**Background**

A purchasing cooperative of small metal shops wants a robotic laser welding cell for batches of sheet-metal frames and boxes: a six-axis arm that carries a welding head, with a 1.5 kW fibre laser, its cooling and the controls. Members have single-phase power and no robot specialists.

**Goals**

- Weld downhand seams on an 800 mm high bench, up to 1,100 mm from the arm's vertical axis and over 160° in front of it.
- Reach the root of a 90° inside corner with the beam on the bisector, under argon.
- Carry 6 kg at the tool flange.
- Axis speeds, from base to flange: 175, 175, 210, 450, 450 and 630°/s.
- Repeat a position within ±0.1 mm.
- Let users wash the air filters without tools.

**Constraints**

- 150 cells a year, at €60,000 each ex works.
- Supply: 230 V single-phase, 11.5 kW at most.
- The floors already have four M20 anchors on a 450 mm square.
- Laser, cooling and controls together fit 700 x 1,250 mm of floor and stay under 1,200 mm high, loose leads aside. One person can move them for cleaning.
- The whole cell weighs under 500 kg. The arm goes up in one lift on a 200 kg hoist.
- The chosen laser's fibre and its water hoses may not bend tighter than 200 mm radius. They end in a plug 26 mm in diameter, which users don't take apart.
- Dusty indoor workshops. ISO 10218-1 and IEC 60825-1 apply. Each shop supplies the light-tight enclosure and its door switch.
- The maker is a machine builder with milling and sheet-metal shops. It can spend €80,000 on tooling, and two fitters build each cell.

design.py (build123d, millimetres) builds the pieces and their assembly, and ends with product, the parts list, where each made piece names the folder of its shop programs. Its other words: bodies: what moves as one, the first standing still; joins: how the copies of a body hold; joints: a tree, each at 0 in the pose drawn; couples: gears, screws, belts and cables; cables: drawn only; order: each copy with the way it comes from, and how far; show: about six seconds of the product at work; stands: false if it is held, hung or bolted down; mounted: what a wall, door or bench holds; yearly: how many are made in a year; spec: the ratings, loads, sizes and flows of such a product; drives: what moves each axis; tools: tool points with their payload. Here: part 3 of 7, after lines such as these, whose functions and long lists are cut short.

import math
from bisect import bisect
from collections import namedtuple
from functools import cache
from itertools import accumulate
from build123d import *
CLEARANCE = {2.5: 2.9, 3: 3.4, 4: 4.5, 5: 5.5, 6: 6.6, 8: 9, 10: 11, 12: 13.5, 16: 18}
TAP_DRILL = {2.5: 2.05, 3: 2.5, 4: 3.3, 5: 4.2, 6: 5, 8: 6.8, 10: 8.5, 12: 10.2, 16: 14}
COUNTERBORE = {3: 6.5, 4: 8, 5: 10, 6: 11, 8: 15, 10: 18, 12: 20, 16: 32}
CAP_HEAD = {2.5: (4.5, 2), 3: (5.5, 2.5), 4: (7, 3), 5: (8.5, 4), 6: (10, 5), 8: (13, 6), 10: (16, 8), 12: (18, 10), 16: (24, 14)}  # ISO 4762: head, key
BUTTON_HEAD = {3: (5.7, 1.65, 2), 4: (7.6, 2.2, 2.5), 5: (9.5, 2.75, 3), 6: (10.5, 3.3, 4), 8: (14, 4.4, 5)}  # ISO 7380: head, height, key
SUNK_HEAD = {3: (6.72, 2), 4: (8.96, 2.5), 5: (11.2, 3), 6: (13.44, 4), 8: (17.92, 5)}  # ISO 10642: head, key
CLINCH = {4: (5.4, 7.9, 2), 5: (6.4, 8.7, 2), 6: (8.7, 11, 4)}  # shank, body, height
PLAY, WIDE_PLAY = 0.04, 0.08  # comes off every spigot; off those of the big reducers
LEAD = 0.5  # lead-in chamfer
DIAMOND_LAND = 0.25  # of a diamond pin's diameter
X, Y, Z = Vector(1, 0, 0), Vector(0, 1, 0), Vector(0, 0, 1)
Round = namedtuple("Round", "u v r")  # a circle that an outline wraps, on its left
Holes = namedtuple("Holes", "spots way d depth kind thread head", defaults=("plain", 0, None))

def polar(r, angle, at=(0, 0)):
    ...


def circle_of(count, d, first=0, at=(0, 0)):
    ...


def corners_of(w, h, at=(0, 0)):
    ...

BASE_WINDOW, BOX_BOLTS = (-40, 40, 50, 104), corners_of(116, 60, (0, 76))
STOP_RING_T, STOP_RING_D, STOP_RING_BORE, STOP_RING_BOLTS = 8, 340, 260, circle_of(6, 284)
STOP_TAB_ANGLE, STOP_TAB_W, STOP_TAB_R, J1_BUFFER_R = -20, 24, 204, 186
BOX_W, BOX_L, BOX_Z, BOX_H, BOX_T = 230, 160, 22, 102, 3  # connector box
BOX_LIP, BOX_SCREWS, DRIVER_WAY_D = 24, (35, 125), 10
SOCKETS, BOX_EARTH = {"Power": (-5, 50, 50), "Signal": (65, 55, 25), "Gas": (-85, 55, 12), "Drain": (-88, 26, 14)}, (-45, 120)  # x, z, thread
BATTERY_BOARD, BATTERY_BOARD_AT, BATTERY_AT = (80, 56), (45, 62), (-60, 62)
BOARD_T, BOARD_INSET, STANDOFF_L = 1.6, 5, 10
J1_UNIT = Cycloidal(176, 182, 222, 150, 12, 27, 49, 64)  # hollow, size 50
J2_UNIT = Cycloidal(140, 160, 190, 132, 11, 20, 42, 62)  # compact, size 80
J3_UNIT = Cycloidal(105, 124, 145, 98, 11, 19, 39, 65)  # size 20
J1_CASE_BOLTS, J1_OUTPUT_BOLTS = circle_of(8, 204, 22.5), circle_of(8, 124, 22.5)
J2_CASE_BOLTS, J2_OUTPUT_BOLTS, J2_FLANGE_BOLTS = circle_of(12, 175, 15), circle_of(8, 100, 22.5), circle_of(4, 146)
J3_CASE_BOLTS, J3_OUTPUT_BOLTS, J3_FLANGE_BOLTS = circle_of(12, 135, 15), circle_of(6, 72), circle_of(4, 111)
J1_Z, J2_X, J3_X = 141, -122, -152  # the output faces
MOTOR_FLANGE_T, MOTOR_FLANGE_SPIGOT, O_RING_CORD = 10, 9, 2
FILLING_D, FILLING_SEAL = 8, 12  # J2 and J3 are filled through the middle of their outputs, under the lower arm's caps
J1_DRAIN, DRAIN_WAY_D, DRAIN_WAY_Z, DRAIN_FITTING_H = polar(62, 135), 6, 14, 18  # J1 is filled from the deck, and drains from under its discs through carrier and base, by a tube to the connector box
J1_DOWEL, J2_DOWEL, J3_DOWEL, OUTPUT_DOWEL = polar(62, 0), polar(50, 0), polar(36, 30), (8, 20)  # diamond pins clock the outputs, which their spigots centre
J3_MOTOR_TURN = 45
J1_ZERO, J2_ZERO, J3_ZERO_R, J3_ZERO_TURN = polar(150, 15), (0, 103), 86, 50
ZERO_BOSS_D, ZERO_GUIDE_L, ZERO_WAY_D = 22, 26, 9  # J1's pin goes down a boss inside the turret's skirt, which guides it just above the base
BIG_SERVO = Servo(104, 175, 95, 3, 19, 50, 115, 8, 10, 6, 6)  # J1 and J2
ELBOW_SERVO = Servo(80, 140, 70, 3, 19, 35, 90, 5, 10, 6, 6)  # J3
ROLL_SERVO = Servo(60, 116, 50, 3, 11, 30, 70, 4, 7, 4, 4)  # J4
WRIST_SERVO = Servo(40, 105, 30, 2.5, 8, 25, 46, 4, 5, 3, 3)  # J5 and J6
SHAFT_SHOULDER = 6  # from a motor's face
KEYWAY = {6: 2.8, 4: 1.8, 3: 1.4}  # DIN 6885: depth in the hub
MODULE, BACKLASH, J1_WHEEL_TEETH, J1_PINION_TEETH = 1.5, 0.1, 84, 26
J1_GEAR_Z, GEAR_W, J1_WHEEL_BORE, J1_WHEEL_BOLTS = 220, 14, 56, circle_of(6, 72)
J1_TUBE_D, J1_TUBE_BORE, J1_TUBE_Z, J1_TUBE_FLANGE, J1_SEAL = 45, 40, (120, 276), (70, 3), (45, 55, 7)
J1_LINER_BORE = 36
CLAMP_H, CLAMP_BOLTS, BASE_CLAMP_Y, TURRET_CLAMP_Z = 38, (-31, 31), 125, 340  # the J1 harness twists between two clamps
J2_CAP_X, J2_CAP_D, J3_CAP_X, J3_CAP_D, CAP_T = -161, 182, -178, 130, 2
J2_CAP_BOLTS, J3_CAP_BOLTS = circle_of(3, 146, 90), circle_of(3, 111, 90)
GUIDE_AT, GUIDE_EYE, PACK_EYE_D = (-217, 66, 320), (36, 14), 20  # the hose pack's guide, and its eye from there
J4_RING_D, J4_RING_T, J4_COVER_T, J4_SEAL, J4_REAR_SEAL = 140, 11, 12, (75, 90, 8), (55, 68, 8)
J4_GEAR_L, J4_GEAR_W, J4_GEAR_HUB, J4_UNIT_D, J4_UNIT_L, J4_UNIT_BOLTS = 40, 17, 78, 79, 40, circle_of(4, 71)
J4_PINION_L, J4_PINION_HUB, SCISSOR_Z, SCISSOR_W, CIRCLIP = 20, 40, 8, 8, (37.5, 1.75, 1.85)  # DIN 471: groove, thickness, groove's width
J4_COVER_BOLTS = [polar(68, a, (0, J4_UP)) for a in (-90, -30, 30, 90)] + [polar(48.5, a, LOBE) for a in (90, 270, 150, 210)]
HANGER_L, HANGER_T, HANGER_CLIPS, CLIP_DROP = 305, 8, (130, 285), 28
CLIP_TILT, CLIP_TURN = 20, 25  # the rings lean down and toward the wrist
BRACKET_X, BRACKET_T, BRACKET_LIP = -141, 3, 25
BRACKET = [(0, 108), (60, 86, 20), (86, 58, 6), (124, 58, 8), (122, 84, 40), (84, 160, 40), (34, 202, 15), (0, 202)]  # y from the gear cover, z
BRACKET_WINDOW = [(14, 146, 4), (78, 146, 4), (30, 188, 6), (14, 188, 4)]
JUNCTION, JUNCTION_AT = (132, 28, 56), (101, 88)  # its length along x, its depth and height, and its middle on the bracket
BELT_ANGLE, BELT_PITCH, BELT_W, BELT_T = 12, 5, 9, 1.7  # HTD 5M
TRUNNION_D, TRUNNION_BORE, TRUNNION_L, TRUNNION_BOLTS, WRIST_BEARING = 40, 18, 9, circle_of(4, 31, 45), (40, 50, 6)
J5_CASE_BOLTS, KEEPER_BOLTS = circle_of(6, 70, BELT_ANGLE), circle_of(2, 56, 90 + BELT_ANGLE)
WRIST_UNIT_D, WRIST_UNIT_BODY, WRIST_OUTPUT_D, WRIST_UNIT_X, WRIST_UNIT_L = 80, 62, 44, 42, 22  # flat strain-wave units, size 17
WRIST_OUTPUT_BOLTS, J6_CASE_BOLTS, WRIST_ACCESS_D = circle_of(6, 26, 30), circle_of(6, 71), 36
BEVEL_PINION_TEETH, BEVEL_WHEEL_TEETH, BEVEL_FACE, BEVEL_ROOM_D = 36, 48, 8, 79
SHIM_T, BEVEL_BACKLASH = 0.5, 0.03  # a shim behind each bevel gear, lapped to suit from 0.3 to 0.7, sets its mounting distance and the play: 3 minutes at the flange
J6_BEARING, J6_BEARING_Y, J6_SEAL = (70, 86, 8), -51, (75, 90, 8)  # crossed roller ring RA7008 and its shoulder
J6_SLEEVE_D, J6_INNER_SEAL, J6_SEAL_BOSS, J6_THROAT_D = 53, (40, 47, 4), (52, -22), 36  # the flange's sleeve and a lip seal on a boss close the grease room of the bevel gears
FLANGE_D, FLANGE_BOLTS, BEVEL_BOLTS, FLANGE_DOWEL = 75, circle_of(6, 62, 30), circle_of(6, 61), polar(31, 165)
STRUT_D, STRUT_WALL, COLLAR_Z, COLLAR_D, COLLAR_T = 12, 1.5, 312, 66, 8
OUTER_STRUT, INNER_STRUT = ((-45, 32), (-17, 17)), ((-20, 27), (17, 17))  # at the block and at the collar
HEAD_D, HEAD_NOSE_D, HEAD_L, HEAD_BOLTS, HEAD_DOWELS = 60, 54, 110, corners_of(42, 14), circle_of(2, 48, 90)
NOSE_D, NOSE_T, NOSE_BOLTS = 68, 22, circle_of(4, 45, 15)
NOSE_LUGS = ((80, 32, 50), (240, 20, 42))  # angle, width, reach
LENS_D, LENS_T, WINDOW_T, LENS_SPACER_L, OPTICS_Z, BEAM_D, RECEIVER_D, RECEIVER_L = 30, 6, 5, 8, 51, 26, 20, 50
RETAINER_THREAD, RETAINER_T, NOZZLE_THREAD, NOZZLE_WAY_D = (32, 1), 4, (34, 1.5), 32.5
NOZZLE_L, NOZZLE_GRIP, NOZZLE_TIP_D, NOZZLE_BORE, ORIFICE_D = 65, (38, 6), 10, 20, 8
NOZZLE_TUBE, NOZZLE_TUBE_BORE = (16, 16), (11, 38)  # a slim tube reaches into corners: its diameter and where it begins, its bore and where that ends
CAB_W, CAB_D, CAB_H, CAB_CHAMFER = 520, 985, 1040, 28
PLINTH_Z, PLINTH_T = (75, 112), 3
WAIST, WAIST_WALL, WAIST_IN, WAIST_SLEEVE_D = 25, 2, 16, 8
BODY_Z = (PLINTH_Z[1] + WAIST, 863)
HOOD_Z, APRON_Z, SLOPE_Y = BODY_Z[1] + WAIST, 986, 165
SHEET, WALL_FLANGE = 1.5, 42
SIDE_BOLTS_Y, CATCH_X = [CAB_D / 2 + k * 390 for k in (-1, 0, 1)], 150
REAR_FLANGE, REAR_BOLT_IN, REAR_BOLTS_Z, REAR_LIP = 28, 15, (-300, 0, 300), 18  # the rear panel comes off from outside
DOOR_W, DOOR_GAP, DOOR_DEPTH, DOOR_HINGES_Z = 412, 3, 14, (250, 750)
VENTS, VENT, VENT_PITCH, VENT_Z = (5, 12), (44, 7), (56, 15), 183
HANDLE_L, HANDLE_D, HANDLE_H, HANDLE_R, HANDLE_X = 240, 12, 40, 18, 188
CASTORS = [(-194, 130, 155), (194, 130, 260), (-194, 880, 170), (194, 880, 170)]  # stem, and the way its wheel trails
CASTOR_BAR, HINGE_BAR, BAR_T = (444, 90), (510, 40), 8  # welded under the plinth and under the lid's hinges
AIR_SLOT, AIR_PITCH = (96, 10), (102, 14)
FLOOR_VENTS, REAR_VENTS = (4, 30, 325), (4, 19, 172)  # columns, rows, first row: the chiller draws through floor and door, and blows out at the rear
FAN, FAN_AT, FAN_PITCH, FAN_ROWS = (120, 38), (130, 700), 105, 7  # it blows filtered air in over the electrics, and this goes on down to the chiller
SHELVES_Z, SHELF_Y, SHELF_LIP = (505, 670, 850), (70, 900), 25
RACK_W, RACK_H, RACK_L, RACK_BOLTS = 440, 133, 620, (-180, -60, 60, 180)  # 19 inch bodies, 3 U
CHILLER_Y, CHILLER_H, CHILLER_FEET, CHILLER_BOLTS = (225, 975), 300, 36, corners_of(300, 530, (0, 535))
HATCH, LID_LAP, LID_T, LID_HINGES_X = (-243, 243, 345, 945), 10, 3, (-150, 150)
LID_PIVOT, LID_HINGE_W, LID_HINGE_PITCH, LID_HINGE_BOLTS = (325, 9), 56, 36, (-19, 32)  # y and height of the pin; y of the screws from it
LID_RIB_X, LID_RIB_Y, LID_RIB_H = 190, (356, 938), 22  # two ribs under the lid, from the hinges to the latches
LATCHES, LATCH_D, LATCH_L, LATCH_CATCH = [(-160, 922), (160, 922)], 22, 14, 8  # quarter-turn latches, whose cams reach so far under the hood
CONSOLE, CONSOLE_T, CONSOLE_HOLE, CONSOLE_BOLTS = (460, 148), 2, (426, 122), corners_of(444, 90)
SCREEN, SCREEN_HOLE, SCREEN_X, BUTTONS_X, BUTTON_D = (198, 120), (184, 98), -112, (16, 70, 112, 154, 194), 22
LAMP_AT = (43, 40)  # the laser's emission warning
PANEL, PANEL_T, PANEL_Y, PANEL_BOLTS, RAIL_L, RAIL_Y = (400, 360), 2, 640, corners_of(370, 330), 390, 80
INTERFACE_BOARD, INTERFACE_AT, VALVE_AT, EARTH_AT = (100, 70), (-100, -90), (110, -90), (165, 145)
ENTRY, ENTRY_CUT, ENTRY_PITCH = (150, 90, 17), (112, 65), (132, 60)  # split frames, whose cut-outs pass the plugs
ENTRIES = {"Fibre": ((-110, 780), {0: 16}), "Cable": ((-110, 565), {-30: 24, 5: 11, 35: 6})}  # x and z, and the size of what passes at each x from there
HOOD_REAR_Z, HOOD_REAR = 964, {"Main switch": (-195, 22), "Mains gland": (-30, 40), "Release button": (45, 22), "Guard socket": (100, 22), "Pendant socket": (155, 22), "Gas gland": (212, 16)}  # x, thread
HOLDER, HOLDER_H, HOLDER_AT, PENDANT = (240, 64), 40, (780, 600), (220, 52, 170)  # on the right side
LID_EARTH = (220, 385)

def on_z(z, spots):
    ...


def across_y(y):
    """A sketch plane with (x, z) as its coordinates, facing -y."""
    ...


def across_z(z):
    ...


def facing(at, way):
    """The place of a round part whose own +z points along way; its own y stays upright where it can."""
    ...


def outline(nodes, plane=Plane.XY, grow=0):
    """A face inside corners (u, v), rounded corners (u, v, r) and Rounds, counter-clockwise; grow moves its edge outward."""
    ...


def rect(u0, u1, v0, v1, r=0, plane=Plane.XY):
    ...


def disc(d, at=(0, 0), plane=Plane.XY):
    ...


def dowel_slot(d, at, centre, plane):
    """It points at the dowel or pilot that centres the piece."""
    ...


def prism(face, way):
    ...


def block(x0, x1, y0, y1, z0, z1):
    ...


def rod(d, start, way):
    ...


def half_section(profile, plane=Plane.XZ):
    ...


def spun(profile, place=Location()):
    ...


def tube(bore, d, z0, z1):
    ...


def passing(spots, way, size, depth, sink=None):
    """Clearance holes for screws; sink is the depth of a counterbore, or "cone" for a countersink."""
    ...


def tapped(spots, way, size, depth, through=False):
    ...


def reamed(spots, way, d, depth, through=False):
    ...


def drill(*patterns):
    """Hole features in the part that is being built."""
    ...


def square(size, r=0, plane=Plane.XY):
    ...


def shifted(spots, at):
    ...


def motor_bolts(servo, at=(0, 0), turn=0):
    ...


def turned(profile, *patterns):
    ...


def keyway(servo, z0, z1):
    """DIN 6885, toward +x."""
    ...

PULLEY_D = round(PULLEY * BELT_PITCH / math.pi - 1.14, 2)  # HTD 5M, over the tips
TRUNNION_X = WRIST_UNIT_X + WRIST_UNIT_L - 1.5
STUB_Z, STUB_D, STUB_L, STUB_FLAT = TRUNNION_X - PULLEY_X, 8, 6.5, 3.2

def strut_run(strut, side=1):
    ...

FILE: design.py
def strut_place(strut, side):
    start, run = strut_run(strut, side)
    return Plane(start, x_dir=Z.cross(run).cross(run), z_dir=run).location


def strut_tube(strut):
    run = strut_run(strut)[1]
    rise = STRUT_D * math.tan(math.radians(run.get_angle(Z)))
    with BuildPart() as strut:
        extrude(disc(STRUT_D, plane=across_z(-5)) - disc(STRUT_D - 2 * STRUT_WALL, plane=across_z(-5)), run.length + 10)
        extrude(outline([(-STRUT_D, -rise), (STRUT_D, rise), (STRUT_D, run.length + rise), (-STRUT_D, run.length - rise)], across_y(STRUT_D)), 2 * STRUT_D, mode=Mode.INTERSECT)
    return strut.part


def make_outer_strut():
    return strut_tube(OUTER_STRUT)


def make_inner_strut():
    return strut_tube(INNER_STRUT)


COLLAR_HOLES, COLLAR_DOWEL_HOLES = passing(on_z(0, HEAD_BOLTS), Z, 4, COLLAR_T), reamed(on_z(COLLAR_T, HEAD_DOWELS[1:]), -Z, 4, COLLAR_T, through=True)


def collar_slot():
    return dowel_slot(COLLAR_DOWEL_HOLES.d, *HEAD_DOWELS, Plane.XY)


def make_collar():
    with BuildPart() as collar:
        extrude(disc(COLLAR_D) - disc(RECEIVER_D + 4), COLLAR_T)
        extrude(collar_slot(), COLLAR_T, dir=Z, mode=Mode.SUBTRACT)
        drill(COLLAR_HOLES, COLLAR_DOWEL_HOLES)
    return collar.part


# A threaded ring shuts the lenses in for good. The cover glass lies in the rear end of the nozzle, and comes out with it.
SQUEEZED_CORD = 0.8 * O_RING_CORD
FOCUSING_Z = OPTICS_Z + LENS_T + LENS_SPACER_L
RETAINER_Z = FOCUSING_Z + LENS_T + SQUEEZED_CORD
WINDOW_Z, RETAINER_THREAD_Z = RETAINER_Z + RETAINER_T, FOCUSING_Z + LENS_T
RECEIVER_THREAD = (1.5, 16)  # pitch, length
HEAD_PROFILE = [(RECEIVER_D, 0), (HEAD_D, 0, LEAD), (HEAD_D, 30), (HEAD_NOSE_D - PLAY, 70), (HEAD_NOSE_D - PLAY, HEAD_L, LEAD), (NOZZLE_WAY_D, HEAD_L, LEAD), (NOZZLE_WAY_D, WINDOW_Z), (RETAINER_THREAD[0], WINDOW_Z),
                (RETAINER_THREAD[0], RETAINER_THREAD_Z), (RETAINER_THREAD[0] - RETAINER_THREAD[1], RETAINER_THREAD_Z), (RETAINER_THREAD[0] - RETAINER_THREAD[1], RETAINER_THREAD_Z - 2), (LENS_D, RETAINER_THREAD_Z - 2 - LEAD),
                (LENS_D, OPTICS_Z), (BEAM_D, OPTICS_Z), (BEAM_D, RECEIVER_THREAD[1]), (RECEIVER_D, RECEIVER_THREAD[1])]
HEAD_HOLES = [tapped(on_z(0, HEAD_BOLTS), Z, 4, 10), reamed(on_z(0, HEAD_DOWELS), Z, 4, 6), tapped(on_z(HEAD_L, NOSE_BOLTS), -Z, 4, 10)]


def make_head_barrel():
    return turned(HEAD_PROFILE, *HEAD_HOLES)


SPACER_PROFILE = tube(BEAM_D, LENS_D - 2 * PLAY, 0, LENS_SPACER_L)


def make_lens_spacer():
    return turned(SPACER_PROFILE)


NOSE_HOLES = passing(on_z(NOSE_T, NOSE_BOLTS), -Z, 4, NOSE_T, sink=10)
GAS_WAY = Vector(*polar(1, NOSE_LUGS[1][0]), 0)
NOSE_GAS_HOLE = tapped([GAS_WAY * NOSE_LUGS[1][2] + Z * NOSE_T / 2], -GAS_WAY, 5, 8)


def nose_outline():
    with BuildSketch() as nose:
        Circle(NOSE_D / 2)
        for angle, width, reach in NOSE_LUGS:
            add(rect(0, reach, -width / 2, width / 2, 3).rotate(Axis.Z, angle))
        fillet([v for v in nose.vertices() if abs(Vector(v).length - NOSE_D / 2) < 1e-4 and abs(v.Y) > 1], 4.5)
    return nose.face()


def make_nose_ring():
    with BuildPart() as nose:
        extrude(Pos(0, 0, -2) * nose_outline(), NOSE_T + 2)
        add([rod(NOZZLE_THREAD[0], Vector(), Z * NOSE_T), rod(HEAD_NOSE_D, Vector(), -Z * 2)], mode=Mode.SUBTRACT)
        add(rod(TAP_DRILL[5], Z * NOSE_T / 2, GAS_WAY * NOSE_LUGS[1][2]), mode=Mode.SUBTRACT)
        drill(NOSE_HOLES, NOSE_GAS_HOLE)
    return nose.part


# The nozzle counts from the nose ring's front. Argon fills the room round its neck, and goes in by four cross holes.
NOZZLE_SEAT_Z = WINDOW_Z + WINDOW_T + SQUEEZED_CORD - HEAD_L - NOSE_T
NOZZLE_REAR_Z, NOZZLE_NECK, NOZZLE_RELIEF = NOZZLE_SEAT_Z - SQUEEZED_CORD - WINDOW_T + 1, (26, -18, -9), (31.5, -2.5)  # diameter, from, to; diameter, from
NOZZLE_PROFILE = [(LENS_D, NOZZLE_REAR_Z, 0.3), (NOZZLE_WAY_D - 0.2, NOZZLE_REAR_Z, 0.3), (NOZZLE_WAY_D - 0.2, NOZZLE_NECK[1]), NOZZLE_NECK[:2], NOZZLE_NECK[::2], (NOZZLE_THREAD[0], NOZZLE_NECK[2], 0.85),
                  (NOZZLE_THREAD[0], NOZZLE_RELIEF[1]), NOZZLE_RELIEF, (NOZZLE_RELIEF[0], 0), (NOZZLE_GRIP[0], 0), NOZZLE_GRIP, NOZZLE_TUBE, (NOZZLE_TIP_D, NOZZLE_L), (ORIFICE_D, NOZZLE_L),
                  (ORIFICE_D, NOZZLE_TUBE_BORE[1]), NOZZLE_TUBE_BORE, (NOZZLE_TUBE_BORE[0], 0), (NOZZLE_BORE, 0), (NOZZLE_BORE, NOZZLE_SEAT_Z), (LENS_D, NOZZLE_SEAT_Z)]
NOZZLE_HOLES = [Holes(on_z(sum(NOZZLE_NECK[1:]) / 2, [polar(NOZZLE_NECK[0] / 2, angle)]), Vector(polar(-1, angle)), 4, (NOZZLE_NECK[0] - NOZZLE_BORE) / 2) for angle in range(15, 360, 90)]


def make_nozzle():
    return turned(NOZZLE_PROFILE, *NOZZLE_HOLES)


# ======== Sheet metal. A piece is a base leaf with flanges, sized to the outside of its bends; its outside lies on z = 0.

Leaf = namedtuple("Leaf", "nodes cuts flaps", defaults=((), ()))
Flap = namedtuple("Flap", "a b angle leaf ends")  # on the edge a to b; its own u runs from b to a; the bend stops `ends` short of b and a
Sheet = namedtuple("Sheet", "t r leaf")


def flange(a, b, angle, depth, ends=(0, 0), gaps=None, holes=(), flaps=()):
    """A straight flange. gaps: how far its corners stay from b and a. holes: (a point on the edge, distance from the edge, diameter)."""
    run, gaps = Vector(a) - Vector(b), gaps or ends
    cuts = [disc(d, ((Vector(at) - Vector(b)).dot(run.normalized()), v)) for at, v, d in holes]
    return Flap(a, b, angle, Leaf([(gaps[0], 0), (run.length - gaps[1], 0), (run.length - gaps[1], depth), (gaps[0], depth)], cuts, flaps), ends)


def setback(sheet, flap):
    return (sheet.r + sheet.t) * math.tan(math.radians(abs(flap.angle)) / 2)


def flap_frame(flap):
    run = Vector(flap.a) - Vector(flap.b)
    return Plane(flap.b, x_dir=run, z_dir=Z).location, run.length

def flat_of(sheet, leaf, root=None):
    """What stays flat of a leaf, with reliefs at the ends of its bends."""
    cuts = list(leaf.cuts)
    for flap, place, way in [(f, flap_frame(f)[0], -1) for f in leaf.flaps] + ([(root, Location(), 1)] if root else []):
        back, length = setback(sheet, flap), flap_frame(flap)[1]
        strips = [(0, length, back)] + [(u0, u1, back + sheet.t) for u0, u1 in ((0, flap.ends[0]), (length - flap.ends[1], length)) if u1 > u0]
        cuts += [place * rect(u0, u1, *sorted((-way, way * deep))) for u0, u1, deep in strips]
    face = outline(leaf.nodes)
    for cut in cuts:
        face = face - cut
    return max(face.faces(), key=lambda f: f.area)


def fold(sheet, leaf, place=Location(), root=None):
    solids = [place * prism(flat_of(sheet, leaf, root), Z * sheet.t)]
    for flap in leaf.flaps:
        (frame, length), back, pivot = flap_frame(flap), setback(sheet, flap), sheet.t + sheet.r if flap.angle > 0 else -sheet.r
        edge = rect(flap.ends[0], length - flap.ends[1], 0, sheet.t, plane=across_y(-back))
        solids.append(place * frame * Solid.revolve(edge, abs(flap.angle), Axis((0, -back, pivot), X * flap.angle)))
        solids += fold(sheet, flap.leaf, place * frame * Pos(0, -back, pivot) * Rot(flap.angle, 0, 0) * Pos(0, -back, -pivot), flap)
    return solids


def folded(sheet):
    with BuildPart() as piece:
        add(fold(sheet, sheet.leaf))
    return piece.part


def plate_of(face, thickness, cuts=()):
    with BuildPart() as plate:
        extrude(face, thickness)
        if cuts:
            extrude(list(cuts), thickness, mode=Mode.SUBTRACT)
    return plate.part


def centred(size, r=0, at=(0, 0), plane=Plane.XY):
    return rect(at[0] - size[0] / 2, at[0] + size[0] / 2, at[1] - size[1] / 2, at[1] + size[1] / 2, r, plane)


def discs(d, spots):
    return [disc(d, at) for at in spots]


def box_nodes(u0, u1, v0, v1):
    return [(u0, v0), (u1, v0), (u1, v1), (u0, v1)]


def edges_of(nodes):
    return list(zip(nodes, nodes[1:] + nodes[:1]))


def board_bolts(size, at=(0, 0)):
    return corners_of(size[0] - 2 * BOARD_INSET, size[1] - 2 * BOARD_INSET, at)


STANDOFF_D = {3: 4.2, 4: 7.1}


# ---- On the arm

def make_stop_ring():
    tab = rect(0, STOP_TAB_R, -STOP_TAB_W / 2, STOP_TAB_W / 2, 4).rotate(Axis.Z, STOP_TAB_ANGLE)
    with BuildPart() as ring:
        extrude([disc(STOP_RING_D), tab], STOP_RING_T)
        extrude(disc(STOP_RING_BORE), STOP_RING_T, mode=Mode.SUBTRACT)
        drill(STOP_RING_HOLES, STOP_RING_ZERO_WAY)
    return ring.part


STOP_RING_HOLES = passing(on_z(STOP_RING_T, STOP_RING_BOLTS), -Z, 8, STOP_RING_T, sink="cone")
STOP_RING_ZERO_WAY = Holes(on_z(STOP_RING_T, [J1_ZERO]), -Z, ZERO_WAY_D, STOP_RING_T)


def make_shoulder_cap():
    return plate_of(disc(J2_CAP_D), CAP_T, discs(CLEARANCE[4], J2_CAP_BOLTS))


def make_elbow_cap():
    return plate_of(disc(J3_CAP_D), CAP_T, discs(CLEARANCE[4], J3_CAP_BOLTS))


BOX_HALF, BOX_SCREW_Z = BOX_W / 2 - CAP_T, 15
BATTERY, BATTERY_BOLTS = (56, 60, 20), [(BATTERY_AT[0], BATTERY_AT[1] + k * 20) for k in (1, -1)]


def connector_box():
    """The floor, the wall against the base, the wall with the sockets, and two lips for the cover."""
    nodes, corner = box_nodes(-BOX_HALF, BOX_HALF, 0, BOX_L), (3 * BOX_T, 3 * BOX_T)
    front, right, rear, left = edges_of(nodes)
    wall, gaps = BOX_H - CAP_T, (0.2, 0.2)
    window = rect(BOX_HALF + BASE_WINDOW[0], BOX_HALF + BASE_WINDOW[1], BASE_WINDOW[2] - BOX_Z, BASE_WINDOW[3] - BOX_Z, 12)
    to_base = flange(*front, 90, wall - 2, corner, gaps, [((x, 0), z - BOX_Z, CLEARANCE[5]) for x, z in BOX_BOLTS])
    to_base.leaf.cuts.append(window)
    lips = [flange(*edge, 90, BOX_LIP, corner, holes=[((0, y), BOX_SCREW_Z, CLINCH[4][0]) for y in BOX_SCREWS]) for edge in (right, left)]
    driver_ways = [((x, 0), z - BOX_Z, DRIVER_WAY_D) for x, z in BOX_BOLTS]
    sockets = flange(*rear, 90, wall - 2, corner, gaps, [((x, 0), z, d + 0.4) for x, z, d in SOCKETS.values()] + driver_ways)
    cuts = discs(STANDOFF_D[3], board_bolts(BATTERY_BOARD, BATTERY_BOARD_AT)) + discs(CLEARANCE[4], BATTERY_BOLTS)
    return Sheet(BOX_T, BOX_T, Leaf(nodes, cuts, [*lips, to_base, sockets]))


def make_connector_box():
    return folded(connector_box())


def connector_cover():
    nodes = box_nodes(-BOX_W / 2, BOX_W / 2, 1, BOX_L)
    return Sheet(CAP_T, CAP_T, Leaf(nodes, (), [flange(*edge, 90, BOX_H - 2, holes=[((0, y), BOX_H - BOX_SCREW_Z, CLEARANCE[4]) for y in BOX_SCREWS]) for edge in edges_of(nodes)[1::2]]))


def make_connector_cover():
    return folded(connector_cover())


JUNCTION_BOLTS = corners_of(14, 24, (JUNCTION_AT[0], JUNCTION_AT[1] - 6))


def harness_bracket():
    """A frame beside the J4 motor, with a lip that two screws of the gear cover hold."""
    top, foot = BRACKET[-1], BRACKET[0]
    lip = flange(top, foot, 90, BRACKET_LIP, (18, 0), holes=[((0, z), x - BRACKET_X, CLEARANCE[5]) for x, z in J4_COVER_BOLTS[-2:]])
    return Sheet(BRACKET_T, BRACKET_T, Leaf(BRACKET, [outline(BRACKET_WINDOW), *discs(CLEARANCE[4], JUNCTION_BOLTS)], [lip]))


def make_harness_bracket():
    return folded(harness_bracket())


# ---- Cabinet

HALF_W, INNER_W, BODY_MID, BODY_HALF = CAB_W / 2, CAB_W / 2 - SHEET, sum(BODY_Z) / 2, (BODY_Z[1] - BODY_Z[0]) / 2
BOLT_IN, CHAMFER_L, CORNER = WAIST_IN + WAIST / 2, CAB_CHAMFER * math.sqrt(2), (3.5 * SHEET, 3.5 * SHEET)
SIDE_BOLTS = [(side * (HALF_W - BOLT_IN), y) for side in (-1, 1) for y in SIDE_BOLTS_Y]
CATCH_AT, REAR_BOLTS = (CATCH_X, BOLT_IN), [(side * (HALF_W - REAR_BOLT_IN), z) for side in (1, -1) for z in REAR_BOLTS_Z]


def vents(columns, rows, low, size=VENT, pitch=VENT_PITCH, middle=0):
    return [centred(size, 2, (middle + (k - (columns - 1) / 2) * pitch[0], low + j * pitch[1])) for k in range(columns) for j in range(rows)]


def plinth():
    """Upside down: its u is the cabinet's -x."""
    nodes = [(CAB_CHAMFER - HALF_W, 0), (HALF_W - CAB_CHAMFER, 0), (HALF_W, CAB_CHAMFER), (HALF_W, CAB_D), (-HALF_W, CAB_D), (-HALF_W, CAB_CHAMFER)]
    blunt, sharp = 0.5 * PLINTH_T, 1.1 * PLINTH_T
    gaps = [(blunt, blunt), (blunt, blunt), (sharp, blunt), (sharp, sharp), (blunt, sharp), (blunt, blunt)]
    flaps = [flange(*edge, 90, PLINTH_Z[1] - PLINTH_Z[0], (3 * PLINTH_T, 3 * PLINTH_T), gap) for edge, gap in zip(edges_of(nodes), gaps)]
    cuts = discs(CLEARANCE[5], SIDE_BOLTS + [(-CATCH_AT[0], CATCH_AT[1])]) + discs(CLEARANCE[8], CHILLER_BOLTS) + discs(CLEARANCE[12], [c[:2] for c in CASTORS]) + vents(*FLOOR_VENTS, AIR_SLOT, AIR_PITCH)
    return Sheet(PLINTH_T, PLINTH_T, Leaf(nodes, cuts, [flaps[k] for k in (1, 5, 0, 3, 2, 4)]))


def make_plinth():
    return folded(plinth())


def make_castor_bar():
    return plate_of(centred(CASTOR_BAR, 6), BAR_T, discs(CLEARANCE[12], [(x, 0) for x, _, _ in CASTORS[:2]]))


LONG_RAIL, SHORT_RAIL = CAB_D - 2 * BOLT_IN, CAB_W - 2 * BOLT_IN  # on their middle lines
LONG_RAIL_HOLES = Holes(on_z(WAIST / 2, [(y - CAB_D / 2, 0) for y in SIDE_BOLTS_Y]), -Z, WAIST_SLEEVE_D, WAIST)  # sleeves in them take the screws' squeeze
SHORT_RAIL_HOLES = Holes(on_z(WAIST / 2, [(CATCH_X, 0)]), -Z, WAIST_SLEEVE_D, WAIST)


def waist_rail(length, holes):
    """Square tube along x, mitred, with its long side toward -y."""
    with BuildPart() as rail:
        extrude(square(WAIST, 2 * WAIST_WALL, Plane.YZ) - square(WAIST - 2 * WAIST_WALL, WAIST_WALL, Plane.YZ), length, both=True)
        mitres = [(-length / 2 - WAIST, -WAIST), (length / 2 + WAIST, -WAIST), (length / 2 - WAIST, WAIST), (WAIST - length / 2, WAIST)]
        extrude(outline(mitres), WAIST, both=True, mode=Mode.INTERSECT)
        drill(holes)
    return rail.part


def make_long_rail():
    return waist_rail(LONG_RAIL, LONG_RAIL_HOLES)


def make_short_rail():
    return waist_rail(SHORT_RAIL, SHORT_RAIL_HOLES)


def side_panel():
    """Its u is the cabinet's y. Top and bottom are alike, so that it serves on both sides."""
    nodes, height = box_nodes(CAB_CHAMFER, CAB_D - SHEET, -BODY_HALF, BODY_HALF), 2 * BODY_HALF
    bottom, rear, top, front = edges_of(nodes)
    bolts = [((y, 0), BOLT_IN, CLINCH[5][0]) for y in SIDE_BOLTS_Y]
    jamb = flange((height, CHAMFER_L), (0, CHAMFER_L), 45, HALF_W - CAB_CHAMFER - DOOR_W / 2 - DOOR_GAP)
    return Sheet(SHEET, SHEET, Leaf(nodes, (), [flange(*rear, 90, REAR_FLANGE, CORNER, holes=[((0, z), REAR_BOLT_IN, CLINCH[5][0]) for z in REAR_BOLTS_Z]),
                                                *(flange(*edge, 90, WALL_FLANGE, CORNER, holes=bolts) for edge in (bottom, top)), flange(*front, 45, CHAMFER_L, CORNER, (0, 0), flaps=[jamb])]))


def make_side_panel():
    return folded(side_panel())


def on_rear(spots):
    return shifted(spots, (0, -BODY_MID))


FAN_BOLTS, ENTRY_BOLTS = corners_of(FAN_PITCH, FAN_PITCH), corners_of(*ENTRY_PITCH)


def rear_panel():
    nodes = box_nodes(-HALF_W, HALF_W, -BODY_HALF, BODY_HALF)
    (fan,), entries, (columns, rows, low) = on_rear([FAN_AT]), on_rear([at for at, _ in ENTRIES.values()]), REAR_VENTS
    cuts = vents(columns, rows, low - BODY_MID, AIR_SLOT, AIR_PITCH) + vents(1, FAN_ROWS, fan[1] - (FAN_ROWS - 1) / 2 * AIR_PITCH[1], AIR_SLOT, AIR_PITCH, fan[0])
    cuts += discs(CLEARANCE[5], REAR_BOLTS) + discs(CLEARANCE[4], shifted(FAN_BOLTS, fan)) + [cut for at in entries for cut in (centred(ENTRY_CUT, 3, at), *discs(CLINCH[5][0], shifted(ENTRY_BOLTS, at)))]
    return Sheet(SHEET, SHEET, Leaf(nodes, cuts, [flange(*edge, 90, REAR_LIP, (WALL_FLANGE + 1, WALL_FLANGE + 1)) for edge in edges_of(nodes)[::2]]))


def make_rear_panel():
    return folded(rear_panel())


def pendant_holder():
    nodes = box_nodes(-HOLDER[0] / 2, HOLDER[0] / 2, 0, HOLDER[1])
    return Sheet(SHEET, SHEET, Leaf(nodes, (), [flange(*edges_of(nodes)[k], 90, HOLDER_H, CORNER, (SHEET + 0.3, SHEET + 0.3)) for k in (1, 3, 0, 2)]))


def make_pendant_holder():
    return folded(pendant_holder())


def door():
    """Its u is the cabinet's -x."""
    nodes = box_nodes(-DOOR_W / 2, DOOR_W / 2, DOOR_GAP - BODY_HALF, BODY_HALF - DOOR_GAP)
    cuts = vents(*VENTS, VENT_Z - BODY_MID) + discs(CLEARANCE[5], [(-HANDLE_X, k * HANDLE_L / 2) for k in (1, -1)])
    return Sheet(SHEET, SHEET, Leaf(nodes, cuts, [flange(*edge, 90, DOOR_DEPTH, CORNER, (SHEET + 0.3, SHEET + 0.3)) for edge in edges_of(nodes)]))


def make_door():
    return folded(door())


HANDLE_HOLES = tapped(on_z(0, [(k * HANDLE_L / 2, 0) for k in (1, -1)]), Z, 5, 10)


def make_door_handle():
    with BuildPart() as handle:
        with BuildLine(Plane.XZ) as path:
            FilletPolyline((-HANDLE_L / 2, 0), (-HANDLE_L / 2, HANDLE_H), (HANDLE_L / 2, HANDLE_H), (HANDLE_L / 2, 0), radius=HANDLE_R)
        sweep(disc(HANDLE_D, (-HANDLE_L / 2, 0)), path.wire())
        drill(HANDLE_HOLES)
    return handle.part


HOOD_H, APRON_H = CAB_H - HOOD_Z, APRON_Z - HOOD_Z
SLOPE_L, SLOPE_ANGLE = math.hypot(SLOPE_Y, CAB_H - APRON_Z), math.degrees(math.atan2(CAB_H - APRON_Z, SLOPE_Y))


def hood_side():
    """The left one. Its u is the cabinet's y. The front hole of its foot drops over a screw's head."""
    shoulder = APRON_H + (HOOD_H - APRON_H) * CAB_CHAMFER / SLOPE_Y
    nodes = [(CAB_CHAMFER, 0), (CAB_D, 0), (CAB_D, HOOD_H), (SLOPE_Y, HOOD_H), (CAB_CHAMFER, shoulder)]
    foot = flange(nodes[0], nodes[1], 90, WALL_FLANGE, CORNER, holes=[((y, 0), BOLT_IN, CLEARANCE[5] if y > HATCH[2] else COUNTERBORE[5]) for y in SIDE_BOLTS_Y])
    cheek = Flap(nodes[-1], nodes[0], 45, Leaf([(0, 0), (shoulder, 0), (APRON_H, CHAMFER_L), (0, CHAMFER_L)]), (CORNER[0], 2))
    return Sheet(SHEET, SHEET, Leaf(nodes, (), [foot, cheek]))


def make_left_hood_side():
    return folded(hood_side())


def make_right_hood_side():
    with BuildPart() as side:
        add(make_left_hood_side())
        mirror(about=Plane.YZ, mode=Mode.REPLACE)
    return side.part


def lid_hinge_bolts(leaf):
    return [(x + k * LID_HINGE_PITCH / 2, LID_PIVOT[0] + LID_HINGE_BOLTS[leaf]) for x in LID_HINGES_X for k in (1, -1)]


def hood_top():
    """Upside down: rear wall, top, slope and apron in one. It is welded between the hood's sides."""
    nodes, wide = box_nodes(-INNER_W, INNER_W, SLOPE_Y, CAB_D), 2 * INNER_W
    front, _, rear, _ = edges_of(nodes)
    cut_in, middle = CAB_CHAMFER + 1, (INNER_W, SLOPE_L / 2)
    shoulder = SLOPE_L * (1 - (cut_in + 0.5) / SLOPE_Y)
    apron = flange((wide - cut_in, SLOPE_L), (cut_in, SLOPE_L), 90 - SLOPE_ANGLE, APRON_H)
    cuts = [rect(middle[0] - CONSOLE_HOLE[0] / 2, middle[0] + CONSOLE_HOLE[0] / 2, middle[1] - CONSOLE_HOLE[1] / 2, middle[1] + CONSOLE_HOLE[1] / 2, 3), *discs(CLINCH[4][0], shifted(CONSOLE_BOLTS, middle))]
    slope = Leaf([(0, 0), (wide, 0), (wide, shoulder - 3), (wide - cut_in, SLOPE_L - 3), (wide - cut_in, SLOPE_L), (cut_in, SLOPE_L), (cut_in, SLOPE_L - 3), (0, shoulder - 3)], cuts, [apron])
    wall = flange(*rear, 90, HOOD_H, holes=[((-x, 0), CAB_H - HOOD_REAR_Z, d + 0.4) for x, d in HOOD_REAR.values()])
    return Sheet(SHEET, SHEET, Leaf(nodes, [rect(*HATCH, 10), *discs(CLEARANCE[4], lid_hinge_bolts(0))], [Flap(*front, SLOPE_ANGLE, slope, (0, 0)), wall]))


def make_hood_top():
    return folded(hood_top())


HINGE_BAR_HOLES = tapped(on_z(BAR_T, [(x, 0) for x, _ in lid_hinge_bolts(0)]), -Z, 4, BAR_T, through=True)


def make_hinge_bar():
    with BuildPart() as bar:
        extrude(centred(HINGE_BAR, 3), BAR_T)
        drill(HINGE_BAR_HOLES)
    return bar.part


def make_lid():
    x0, x1, y0, y1 = HATCH[0] - LID_LAP, HATCH[1] + LID_LAP, HATCH[2] - LID_LAP, HATCH[3] + LID_LAP
    nodes = [(x0, y0, 6), (x1, y0, 6), (x1, y1, 6), (60, y1, 6), (45, CAB_D + 12, 8), (-45, CAB_D + 12, 8), (-60, y1, 6), (x0, y1, 6)]  # a finger tab at the rear
    return plate_of(outline(nodes), LID_T, [*discs(CLINCH[4][0], lid_hinge_bolts(1)), disc(5, LID_EARTH), *discs(LATCH_D + 0.4, LATCHES)])


def make_lid_rib():
    """Its u is the cabinet's y, and its v points down from the lid."""
    (front, rear), slope = LID_RIB_Y, LID_RIB_H - 8
    return plate_of(outline([(front, 0), (rear, 0), (rear, 8, 3), (rear - slope, LID_RIB_H, 6), (front + slope, LID_RIB_H, 6), (front, 8, 3)]), LID_T)


SCREEN_BOLTS = corners_of(160, 110, (SCREEN_X, 0))


def make_console():
    cuts = [centred((SCREEN_HOLE[0] + 1, SCREEN_HOLE[1] + 1), 2, (SCREEN_X, 0)), *discs(CLEARANCE[3], SCREEN_BOLTS), *discs(CLEARANCE[4], CONSOLE_BOLTS), *discs(BUTTON_D + 0.4, [LAMP_AT, *((x, 0) for x in BUTTONS_X)])]
    return plate_of(centred(CONSOLE, 10), CONSOLE_T, cuts)


RACK_BOLT_Z = 14  # above the shelf


def shelf():
    """Upside down: its flanges hang, its front lip stands."""
    nodes = box_nodes(-INNER_W, INNER_W, *SHELF_Y)
    front, right, rear, left = edges_of(nodes)
    lip = flange(*front, -90, SHELF_LIP, (60, 60), holes=[((x, 0), RACK_BOLT_Z + SHEET, CLEARANCE[5]) for x in RACK_BOLTS])
    return Sheet(SHEET, SHEET, Leaf(nodes, discs(STANDOFF_D[4], shifted(PANEL_BOLTS, (0, PANEL_Y))), [lip, *(flange(*edge, 90, SHELF_LIP, CORNER) for edge in (rear, right, left))]))


def make_shelf():
    return folded(shelf())


RAIL_BOLTS, VALVE_BOLTS = [(k * (RAIL_L / 2 - 12), RAIL_Y) for k in (1, -1)], [(VALVE_AT[0] + k * 25, VALVE_AT[1]) for k in (1, -1)]


def make_electrical_panel():
    cuts = discs(CLEARANCE[4], PANEL_BOLTS + VALVE_BOLTS) + discs(CLINCH[4][0], RAIL_BOLTS) + discs(5, [EARTH_AT]) + discs(STANDOFF_D[3], board_bolts(INTERFACE_BOARD, INTERFACE_AT))
    return plate_of(centred(PANEL, 6), PANEL_T, cuts)


def make_battery_board():
    return plate_of(centred(BATTERY_BOARD), BOARD_T, discs(3.2, board_bolts(BATTERY_BOARD)))


def make_interface_board():
    return plate_of(centred(INTERFACE_BOARD), BOARD_T, discs(3.2, board_bolts(INTERFACE_BOARD)))


# ======== Bought parts, to their outer sizes

def hexagon(across, plane=Plane.XY):
    return outline(circle_of(6, across / math.cos(math.pi / 6)), plane)


@cache
def screw(standard, d, length):
    shank = [(0, -length), (d, -length, 0.12 * min(d, 5))]
    with BuildPart() as piece:
        if standard == "ISO4017":
            revolve(half_section([*shank, (d, 0), (0, 0)]), Axis.Z)
            extrude(hexagon(1.5 * d), 0.625 * d)
            return piece.part
        if standard == "ISO4762":
            (head, key), top = CAP_HEAD[d], d
            profile = [(d, 0), (head, 0), (head, d, d / 10)]
        elif standard == "ISO7380":
            head, top, key = BUTTON_HEAD[d]
            profile = [(d, 0), (head, 0), (head, 0.15 * top), (0.9 * head, 0.4 * top), (0.45 * head, top)]
        elif standard == "ISO10642":
            (head, key), top = SUNK_HEAD[d], 0
            profile = [(d, (d - head) / 2), (head, 0)]
        else:
            key, top, profile = d / 2, 0, [(d, 0)]
        revolve(half_section([*shank, *profile, (0, top)]), Axis.Z)
        extrude(hexagon(key, across_z(top)), -0.4 * d, mode=Mode.SUBTRACT)
    return piece.part


def ring(bore, d, z0, z1):
    return turned(tube(bore, d, z0, z1))


def dowel(d, length):
    return turned([(0, 0), (d, 0, d / 10), (d, length, d / 10), (0, length)])


def diamond_pin(d, length):
    """Its upper half bears on two lands only, toward y."""
    land = DIAMOND_LAND * d
    reliefs = [outline([(side * 0.35 * d, 0), (side * land / 2, -side * d / 2), (side * d, -side * d / 2), (side * d, side * d / 2), (side * land / 2, side * d / 2)], across_z(length / 2)) for side in (1, -1)]
    return dowel(d - PLAY / 2, length) - [prism(relief, Z * length) for relief in reliefs]


def nut(d, across, height):
    return plate_of(hexagon(across), height, [disc(d)])


def circlip():
    """DIN 471, without its lugs"""
    return plate_of(disc(CIRCLIP[0] + 8.8) - disc(CIRCLIP[0]) - rect(0, CIRCLIP[0], -2, 2), CIRCLIP[1])


def clinch_nut(d):
    shank, body_d, height = CLINCH[d]
    return turned([(d, -0.9), (shank, -0.9), (shank, 0), (body_d, 0), (body_d, height), (d, height)])


def o_ring(bore, cord=O_RING_CORD):
    with BuildPart() as seal:
        Torus((bore + cord) / 2, cord / 2)
    return seal.part


OVERSIZE, BARB = 0.3, 1.2  # rubber rims are so much larger than their seats (DIN 3760); grommets and plugs catch behind their walls


def lip_seal(shaft, d, width):
    return turned([(shaft + 3, 0), (d + OVERSIZE, 0), (d + OVERSIZE, width, LEAD), (d - 3, width), (d - 3, 1.5), (shaft + 4, 1.5), (shaft + 3.5, width - 1), (shaft + 1, width - 1), (shaft - 0.4, width - 2), (shaft + 1.5, 2)])


def thin_lip_seal(shaft, d, width):
    """Its back is z = 0, and its lip opens toward the grease."""
    return turned([(shaft + 2, 0), (d + OVERSIZE, 0, LEAD), (d + OVERSIZE, width), (d - 2, width), (d - 2, 1), (shaft + 3.5, 1), (shaft + 2, width - 1), (shaft + 0.5, width - 1), (shaft - 0.4, width - 1.5)])


def grommet(hole, bore, wall):
    """Its rim lies on z = 0; without a bore it is a blanking plug."""
    return turned([(bore, -wall - 2), (hole - 1, -wall - 2), (hole + BARB, -wall), (hole, -wall), (hole, 0), (1.3 * hole, 0), (1.3 * hole, 2, 1), (bore, 2)])


def stop_sleeve(stop):
    return ring(stop.pin, stop.sleeve, 0, stop.length)


def lens(focal_length):
    """Plano-convex, of fused silica, with a flat rim."""
    radius, clear = 0.45 * focal_length, BEAM_D - 1
    with BuildPart() as glass:
        with Locations((0, 0, LENS_T - math.sqrt(radius ** 2 - clear ** 2 / 4))):
            Sphere(radius, rotation=(90, 0, 0))
        extrude(disc(clear), 2 * LENS_T, mode=Mode.INTERSECT)
        extrude(disc(LENS_D - 2 * PLAY), LENS_T)
    return glass.part


def races(bearing, split, inner_holes=(), outer_holes=()):
    bore, d, width = bearing
    return turned(tube(bore, split - 0.1, 0, width), *inner_holes), turned(tube(split + 0.1, d, 0, width), *outer_holes)


# ---- Servo motors. The flange's face is z = 0 and the shaft points to -z; the plugs stand toward +x.

Motor = namedtuple("Motor", "stator brake encoder rotor")


def motor_holes(servo):
    return passing(on_z(servo.flange, motor_bolts(servo)), -Z, servo.screw, servo.flange)


def shaft_end_hole(servo):
    return tapped(on_z(-servo.reach, [(0, 0)]), Z, servo.end, 3 * servo.end)


def motor_plugs(servo):
    """Where the power lead and the encoder lead leave."""
    rise = 0 if servo is WRIST_SERVO else 0.2 * servo.square
    return Vector(servo.square / 2 + rise, 0, 0.715 * servo.length), Vector(0.36 * servo.square + rise + 2, 0, 0.915 * servo.length)


@cache
def servo_motor(servo):
    half, cut = servo.square / 2, (servo.circle - CAP_HEAD[servo.screw][0] - 2) / math.sqrt(2)
    octagon = [p for k in range(4) for p in (polar(math.hypot(half, cut - half), 90 * k + s * math.degrees(math.atan2(cut - half, half))) for s in (-1, 1))]
    brake_z, encoder_z, core, neck = 0.6 * servo.length, 0.83 * servo.length, 0.5 * servo.square, servo.shaft + 4
    power, signal = motor_plugs(servo)
    with BuildPart() as stator:
        extrude(square(servo.square, 0.08 * servo.square), servo.flange)
        extrude(disc(servo.spigot - PLAY), -servo.rise)
        extrude(outline(octagon, across_z(servo.flange)), brake_z - servo.flange)
        add([rod(neck + 0.2, -Z * servo.rise, Z * 20), rod(core + 1, Z * (servo.flange + 4), Z * servo.length)], mode=Mode.SUBTRACT)
        drill(motor_holes(servo))
    with BuildPart() as brake:
        extrude(outline(octagon, across_z(brake_z)), encoder_z - brake_z)
        add(rod(0.24 * servo.square, power, -X * power.X))
        add(rod(servo.shaft + 0.2, Z * brake_z, Z * servo.length), mode=Mode.SUBTRACT)
    with BuildPart() as encoder:
        revolve(half_section([(0, encoder_z), (0.72 * servo.square, encoder_z), (0.72 * servo.square, servo.length, 0.05 * servo.square), (0, servo.length)]), Axis.Z)
        add(rod(0.16 * servo.square, signal, -X * signal.X))
        add(rod(servo.shaft + 0.2, Z * encoder_z, Z * 0.08 * servo.length), mode=Mode.SUBTRACT)
    shaft = servo.shaft - PLAY / 2
    with BuildPart() as rotor:
        revolve(half_section([(0, -servo.reach), (shaft, -servo.reach, LEAD), (shaft, -SHAFT_SHOULDER), (neck, -SHAFT_SHOULDER), (neck, servo.flange + 5), (core, servo.flange + 5),
                              (core, brake_z - 1), (shaft, brake_z - 1), (shaft, 0.9 * servo.length), (0, 0.9 * servo.length)]), Axis.Z)
        add(block(0, servo.shaft / 2 + KEYWAY[servo.key] - 0.3, (PLAY - servo.key) / 2, (servo.key - PLAY) / 2, 2 - servo.reach, -SHAFT_SHOULDER - 2))
        drill(shaft_end_hole(servo))
    return Motor(stator.part, brake.part, encoder.part, rotor.part)


# ---- Reducers. The output's face is z = 0 and the input lies toward +z.

Reducer = namedtuple("Reducer", "case output input")


def turn_spots(spots, angle):
    return [polar(math.hypot(*p), math.degrees(math.atan2(p[1], p[0])) + angle) for p in spots]


def case_holes(unit, bolts, size):
    return passing(on_z(unit.flange_from, bolts), Z, size, unit.flange_to - unit.flange_from)


J1_WHEEL_SEAT = J1_GEAR_Z - J1_Z
J1_CASE_HOLES, J1_OUTPUT_TAPS, J1_INPUT_TAPS = case_holes(J1_UNIT, J1_CASE_BOLTS, 8), tapped(on_z(0, J1_OUTPUT_BOLTS), Z, 10, 22), tapped(on_z(J1_WHEEL_SEAT, J1_WHEEL_BOLTS), -Z, 5, 10, through=True)
J2_CASE_HOLES, J2_OUTPUT_TAPS, J2_CASE_TAPS = case_holes(J2_UNIT, J2_CASE_BOLTS, 8), tapped(on_z(0, J2_OUTPUT_BOLTS), Z, 10, 22), tapped(on_z(J2_UNIT.length, J2_FLANGE_BOLTS), -Z, 6, 13)
J3_CASE_HOLES, J3_OUTPUT_TAPS, J3_CASE_TAPS = case_holes(J3_UNIT, J3_CASE_BOLTS, 6), tapped(on_z(0, J3_OUTPUT_BOLTS), Z, 8, 20), tapped(on_z(J3_UNIT.length, turn_spots(J3_FLANGE_BOLTS, J3_MOTOR_TURN)), -Z, 5, 13)
OUTPUT_DOWEL_HOLES = {joint: reamed(on_z(0, [spot]), Z, OUTPUT_DOWEL[0], OUTPUT_DOWEL[1] / 2 + 1) for joint, spot in enumerate((J1_DOWEL, J2_DOWEL, J3_DOWEL), 1)}


def cycloidal_case(unit, *patterns):
    body_d = unit.body - WIDE_PLAY
    return turned([(unit.bore, unit.start), (body_d, unit.start, 1), (body_d, unit.flange_from), (unit.flange, unit.flange_from, LEAD), (unit.flange, unit.flange_to, LEAD),
                   (body_d, unit.flange_to), (body_d, unit.length, 1), (unit.bore, unit.length, LEAD)], *patterns)


def cycloidal_carrier(unit, end, hollow, *patterns):
    return turned([*hollow, (unit.output - WIDE_PLAY, 0, LEAD), (unit.output - WIDE_PLAY, unit.start - 1), (unit.bore - 0.2, unit.start - 1), (unit.bore - 0.2, end), (hollow[0][0], end)], *patterns)


@cache
def j1_reducer():
    shaft = [(J1_TUBE_D + 3, 4), (62, 4), (62, 20), (68, 20), (68, 30), (62, 30), (62, J1_WHEEL_SEAT - 10), (84, J1_WHEEL_SEAT - 10), (84, J1_WHEEL_SEAT), (J1_WHEEL_BORE - PLAY, J1_WHEEL_SEAT), (J1_WHEEL_BORE - PLAY, J1_WHEEL_SEAT + 6, LEAD), (J1_TUBE_D + 3, J1_WHEEL_SEAT + 6)]
    drain = [Holes(on_z(0, [J1_DRAIN]), Z, DRAIN_WAY_D, DRAIN_WAY_Z + DRAIN_WAY_D / 2 + 1), Holes(on_z(DRAIN_WAY_Z, [J1_DRAIN]), Vector(J1_DRAIN).normalized(), DRAIN_WAY_D - 1, J1_UNIT.bore / 2 - math.hypot(*J1_DRAIN))]
    carrier = cycloidal_carrier(J1_UNIT, J1_UNIT.length + 2, [(62.2, 30.1), (68.2, 30.1), (68.2, 19.9), (62.2, 19.9), (62.2, 0)], J1_OUTPUT_TAPS, OUTPUT_DOWEL_HOLES[1], *drain)
    return Reducer(cycloidal_case(J1_UNIT, J1_CASE_HOLES), carrier, turned(shaft, J1_INPUT_TAPS))


INPUT_GEAR_Z, GENERATOR_Z = 16, 18.5  # where the draw screws bear


def keyed_sleeve(d, z0, z1, servo, face):
    """The input of a reducer, which a screw draws onto the motor's shaft."""
    tip = face - servo.reach - 0.5
    with BuildPart() as sleeve:
        revolve(half_section([(CLEARANCE[servo.end], z0), (d, z0), (d, z1), (servo.shaft, z1, LEAD), (servo.shaft, tip), (CLEARANCE[servo.end], tip)]), Axis.Z)
        add(keyway(servo, tip, z1), mode=Mode.SUBTRACT)
    return sleeve.part


@cache
def arm_reducer(joint):
    unit, servo, patterns = {2: (J2_UNIT, BIG_SERVO, (J2_OUTPUT_TAPS, J2_CASE_HOLES, J2_CASE_TAPS)), 3: (J3_UNIT, ELBOW_SERVO, (J3_OUTPUT_TAPS, J3_CASE_HOLES, J3_CASE_TAPS))}[joint]
    face = unit.length + MOTOR_FLANGE_T
    carrier = cycloidal_carrier(unit, unit.length - MOTOR_FLANGE_SPIGOT - 1, [(32.2, 8), (FILLING_D, 8), (FILLING_D, 0)], patterns[0], OUTPUT_DOWEL_HOLES[joint])
    return Reducer(cycloidal_case(unit, *patterns[1:]), carrier, keyed_sleeve(32, INPUT_GEAR_Z, face - SHAFT_SHOULDER, servo, face))


WAVE_OUTPUT_TAPS = tapped(on_z(0, WRIST_OUTPUT_BOLTS), Z, 4, 9.5)
J4_CASE_TAPS = tapped(on_z(J4_UNIT_L, J4_UNIT_BOLTS), -Z, 4, 10)
WRIST_REAR_Z = TRUNNION_X - WRIST_UNIT_X
WRIST_TRUNNION_TAPS, WRIST_INPUT_TAP = tapped(on_z(WRIST_REAR_Z, TRUNNION_BOLTS), -Z, 3, 6.5, through=True), tapped(on_z(WRIST_REAR_Z - 7, [(0, 0)]), -Z, 3, 8, through=True)
J5_CASE_TAPS, J6_CASE_HOLES = tapped(on_z(WRIST_UNIT_L, J5_CASE_BOLTS), -Z, 4, 10, through=True), passing(on_z(WRIST_UNIT_L, J6_CASE_BOLTS), -Z, 3, 10, sink=3.2)


def flexspline(cup, floor, end):
    return turned([(0, 0), (WRIST_OUTPUT_D - PLAY, 0, LEAD), (WRIST_OUTPUT_D - PLAY, 3), (50, 3), (50, end), (cup, end), (cup, floor), (0, floor)], WAVE_OUTPUT_TAPS)


@cache
def j4_reducer():
    pilot = ROLL_SERVO.spigot - PLAY
    case = [(50.2, 3), (62, 3), (62, 28), (J4_UNIT_D, 28), (J4_UNIT_D, J4_UNIT_L), (pilot, J4_UNIT_L), (pilot, J4_UNIT_L + 2, LEAD), (30.2, J4_UNIT_L + 2), (30.2, 30), (50.2, 30)]
    generator = keyed_sleeve(30, GENERATOR_Z, J4_UNIT_L + J4_COVER_T - SHAFT_SHOULDER, ROLL_SERVO, J4_UNIT_L + J4_COVER_T)
    return Reducer(turned(case, J4_CASE_TAPS), flexspline(30.2, 14, 29.5), generator)

@cache
def wrist_reducer(joint):
    body_d, flange_z = WRIST_UNIT_BODY - PLAY, WRIST_UNIT_L - 10
    case = [(50.2, 3), (body_d, 3, LEAD), (body_d, flange_z), (WRIST_UNIT_D, flange_z), (WRIST_UNIT_D, WRIST_UNIT_L), (TRUNNION_D, WRIST_UNIT_L), (TRUNNION_D, WRIST_REAR_Z), (16.2, WRIST_REAR_Z), (16.2, 14), (50.2, 14)]
    with BuildPart() as generator:
        revolve(half_section([(0, 5.5), (19, 5.5), (19, 13.5), (16, 13.5), (16, WRIST_REAR_Z), (0, WRIST_REAR_Z)]), Axis.Z)
        add(rod(STUB_D, Z * WRIST_REAR_Z, -Z * 7) - block(STUB_FLAT + PLAY, 10, -5, 5, 0, 30), mode=Mode.SUBTRACT)
        drill(WRIST_INPUT_TAP)
    return Reducer(turned(case, WRIST_TRUNNION_TAPS, J5_CASE_TAPS if joint == 5 else J6_CASE_HOLES), flexspline(19.2, 5, 13.5), generator.part)


# ---- The bevel pair of J6, a matched set from a gear maker. The apex is the origin, and each gear lies toward +z.

BEVEL_CONE = MODULE * math.hypot(BEVEL_PINION_TEETH, BEVEL_WHEEL_TEETH) / 2
BEVEL_PINION_HOLES = passing(on_z(30, WRIST_OUTPUT_BOLTS), Z, 4, WRIST_UNIT_X - 30, sink=4.5)
BEVEL_WHEEL_TAPS = tapped(on_z(3 - J6_BEARING_Y, BEVEL_BOLTS), -Z, 4, 11)


def bevel_gear(teeth, back, *patterns):
    """back: the corners of the section from the heel round to the toe."""
    angle, toe = math.asin(MODULE * teeth / 2 / BEVEL_CONE), 1 - BEVEL_FACE / BEVEL_CONE
    corner = lambda scale, h: (2 * scale * (BEVEL_CONE * math.sin(angle) + h * math.cos(angle)), scale * (BEVEL_CONE * math.cos(angle) - h * math.sin(angle)))
    rim = [corner(toe, -1.6 * MODULE), corner(toe, MODULE), corner(1, MODULE), corner(1, -1.6 * MODULE)]
    base = math.asin(math.sin(angle) * math.cos(math.radians(20)))
    involute = lambda cone: math.acos(math.cos(cone) / math.cos(base)) / math.sin(base) - math.acos(math.tan(base) / math.tan(cone))

    def flank(scale, h, side):
        """A point of the gap's spherical involute, h above the pitch cone."""
        half = (math.pi + BEVEL_BACKLASH / MODULE) / (2 * teeth) + involute(angle + math.atan(h / BEVEL_CONE)) - involute(angle)
        return Vector(*polar(corner(scale, h)[0] / 2, side * math.degrees(half)), corner(scale, h)[1])

    def gap_at(scale):
        left, right = ([flank(scale, k * MODULE, side) for k in (-1.25, -0.8, -0.3, 0.2, 0.7, 1.2)] for side in (-1, 1))
        return Wire([Edge.make_spline(left), Edge.make_line(left[-1], right[-1]), Edge.make_spline(right[::-1]), Edge.make_line(right[0], left[0])])

    cutter = Solid.make_loft([gap_at(toe - 0.03), gap_at(1.03)], ruled=True)
    with BuildPart() as gear:
        revolve(half_section([*rim, *back, (back[-1][0], rim[0][1])]), Axis.Z)
        add([cutter.rotate(Axis.Z, 360 * k / teeth) for k in range(teeth)], mode=Mode.SUBTRACT)
        drill(*patterns)
    return gear.part


def bevel_pinion():
    return bevel_gear(BEVEL_PINION_TEETH, [(50, WRIST_UNIT_X + 2), (WRIST_OUTPUT_D, WRIST_UNIT_X + 2), (WRIST_OUTPUT_D, WRIST_UNIT_X - SHIM_T), (0, WRIST_UNIT_X - SHIM_T)], BEVEL_PINION_HOLES)


def bevel_wheel():
    pilot = J6_BEARING[0] - PLAY / 2
    return bevel_gear(BEVEL_WHEEL_TEETH, [(70, 32), (FLANGE_D, 35), (FLANGE_D, -J6_BEARING_Y - SHIM_T), (pilot, -J6_BEARING_Y - SHIM_T), (pilot, 3 - J6_BEARING_Y, LEAD), (J6_SLEEVE_D + 0.2, 3 - J6_BEARING_Y)], BEVEL_WHEEL_TAPS)


def belt(span):
    """It runs along x from the input pulley to the motor's. Its teeth aren't drawn"""
    wheels = [Round(0, 0, PULLEY_D / 2), Round(span, 0, PULLEY_D / 2)]
    return plate_of(outline(wheels, grow=BELT_T), BELT_W, [outline(wheels)])


# ---- Fittings and units

def panel_fitting(d, head, tail, bore=0):
    """A threaded body that goes through a panel toward -z; head: the corners above the panel."""
    return turned([(bore, -tail), (d, -tail, LEAD), (d, 0), *head, (bore, head[-1][1])])


def elbow_fitting():
    """A push-in elbow for 6 mm tube, on an M5 thread."""
    return boxed([panel_fitting(5, [(10, 0), (10, 15, 1)], 6), rod(9.5, Z * 9, -Y * 18)]) - rod(3, Z * 9, -Y * 19) - rod(3, Z * 10, -Z * 17)


def male(d, pitch, length):
    return [{"male": True, "d": d, "pitch": pitch, "from": (0, 0, 0), "to": (0, 0, -length)}]


def female(d, pitch, length):
    return [{"male": False, "d": d, "pitch": pitch, "from": (0, 0, 0), "to": (0, 0, length)}]


def boxed(solids, *patterns):
    with BuildPart() as unit:
        add(solids)
        if patterns:
            drill(*patterns)
    return unit.part


# Rings, guide and clamps open on a hinge, so that the fibre is laid in with its plug on; their hinges and latches aren't drawn
CLIP_TAP = tapped([Vector()], -Z, 5, 9.5)


def cable_clip():
    """The eye of its ring is flared, so that the hose pack slides through it."""
    eye = [(PACK_EYE_D, -7, 2), (PACK_EYE_D + 8, -7), (PACK_EYE_D + 8, 7), (PACK_EYE_D, 7, 2)]
    return boxed([block(-6, 6, -6, 6, PACK_EYE_D / 2 + 2.5 - CLIP_DROP, 0), spun(eye, facing(-Z * CLIP_DROP, Y.rotate(Axis.X, CLIP_TILT)))], CLIP_TAP)


GUIDE_HOLE = passing([Z * 4], -Z, 5, 4)


def pack_guide():
    """An eye on a foot, which holds the hose pack lengthwise. Its swivel insert isn't drawn"""
    across, high = GUIDE_EYE
    return boxed([block(-across, 8, -10, 10, 0, 4), rod(2 * high - 1, (-across, -10, high), Y * 20)], GUIDE_HOLE) - rod(PACK_EYE_D, (-across, -11, high), Y * 22)


CLAMP_HOLES = passing(on_z(4, [(x, 0) for x in CLAMP_BOLTS]), -Z, 5, 4)


def harness_clamp():
    """Its rubber insert isn't drawn"""
    solids = [block(CLAMP_BOLTS[0] - 7, CLAMP_BOLTS[1] + 7, -8, 8, 0, 4), block(-10, 10, -8, 8, 4, CLAMP_H), rod(J1_LINER_BORE + 8, (0, -8, CLAMP_H), Y * 16)]
    return boxed(solids, CLAMP_HOLES) - rod(J1_LINER_BORE, (0, -9, CLAMP_H), Y * 18)


ARM_CLAMP_HOLE = passing(on_z(5, [(0, 0)]), -Z, 6, 5)
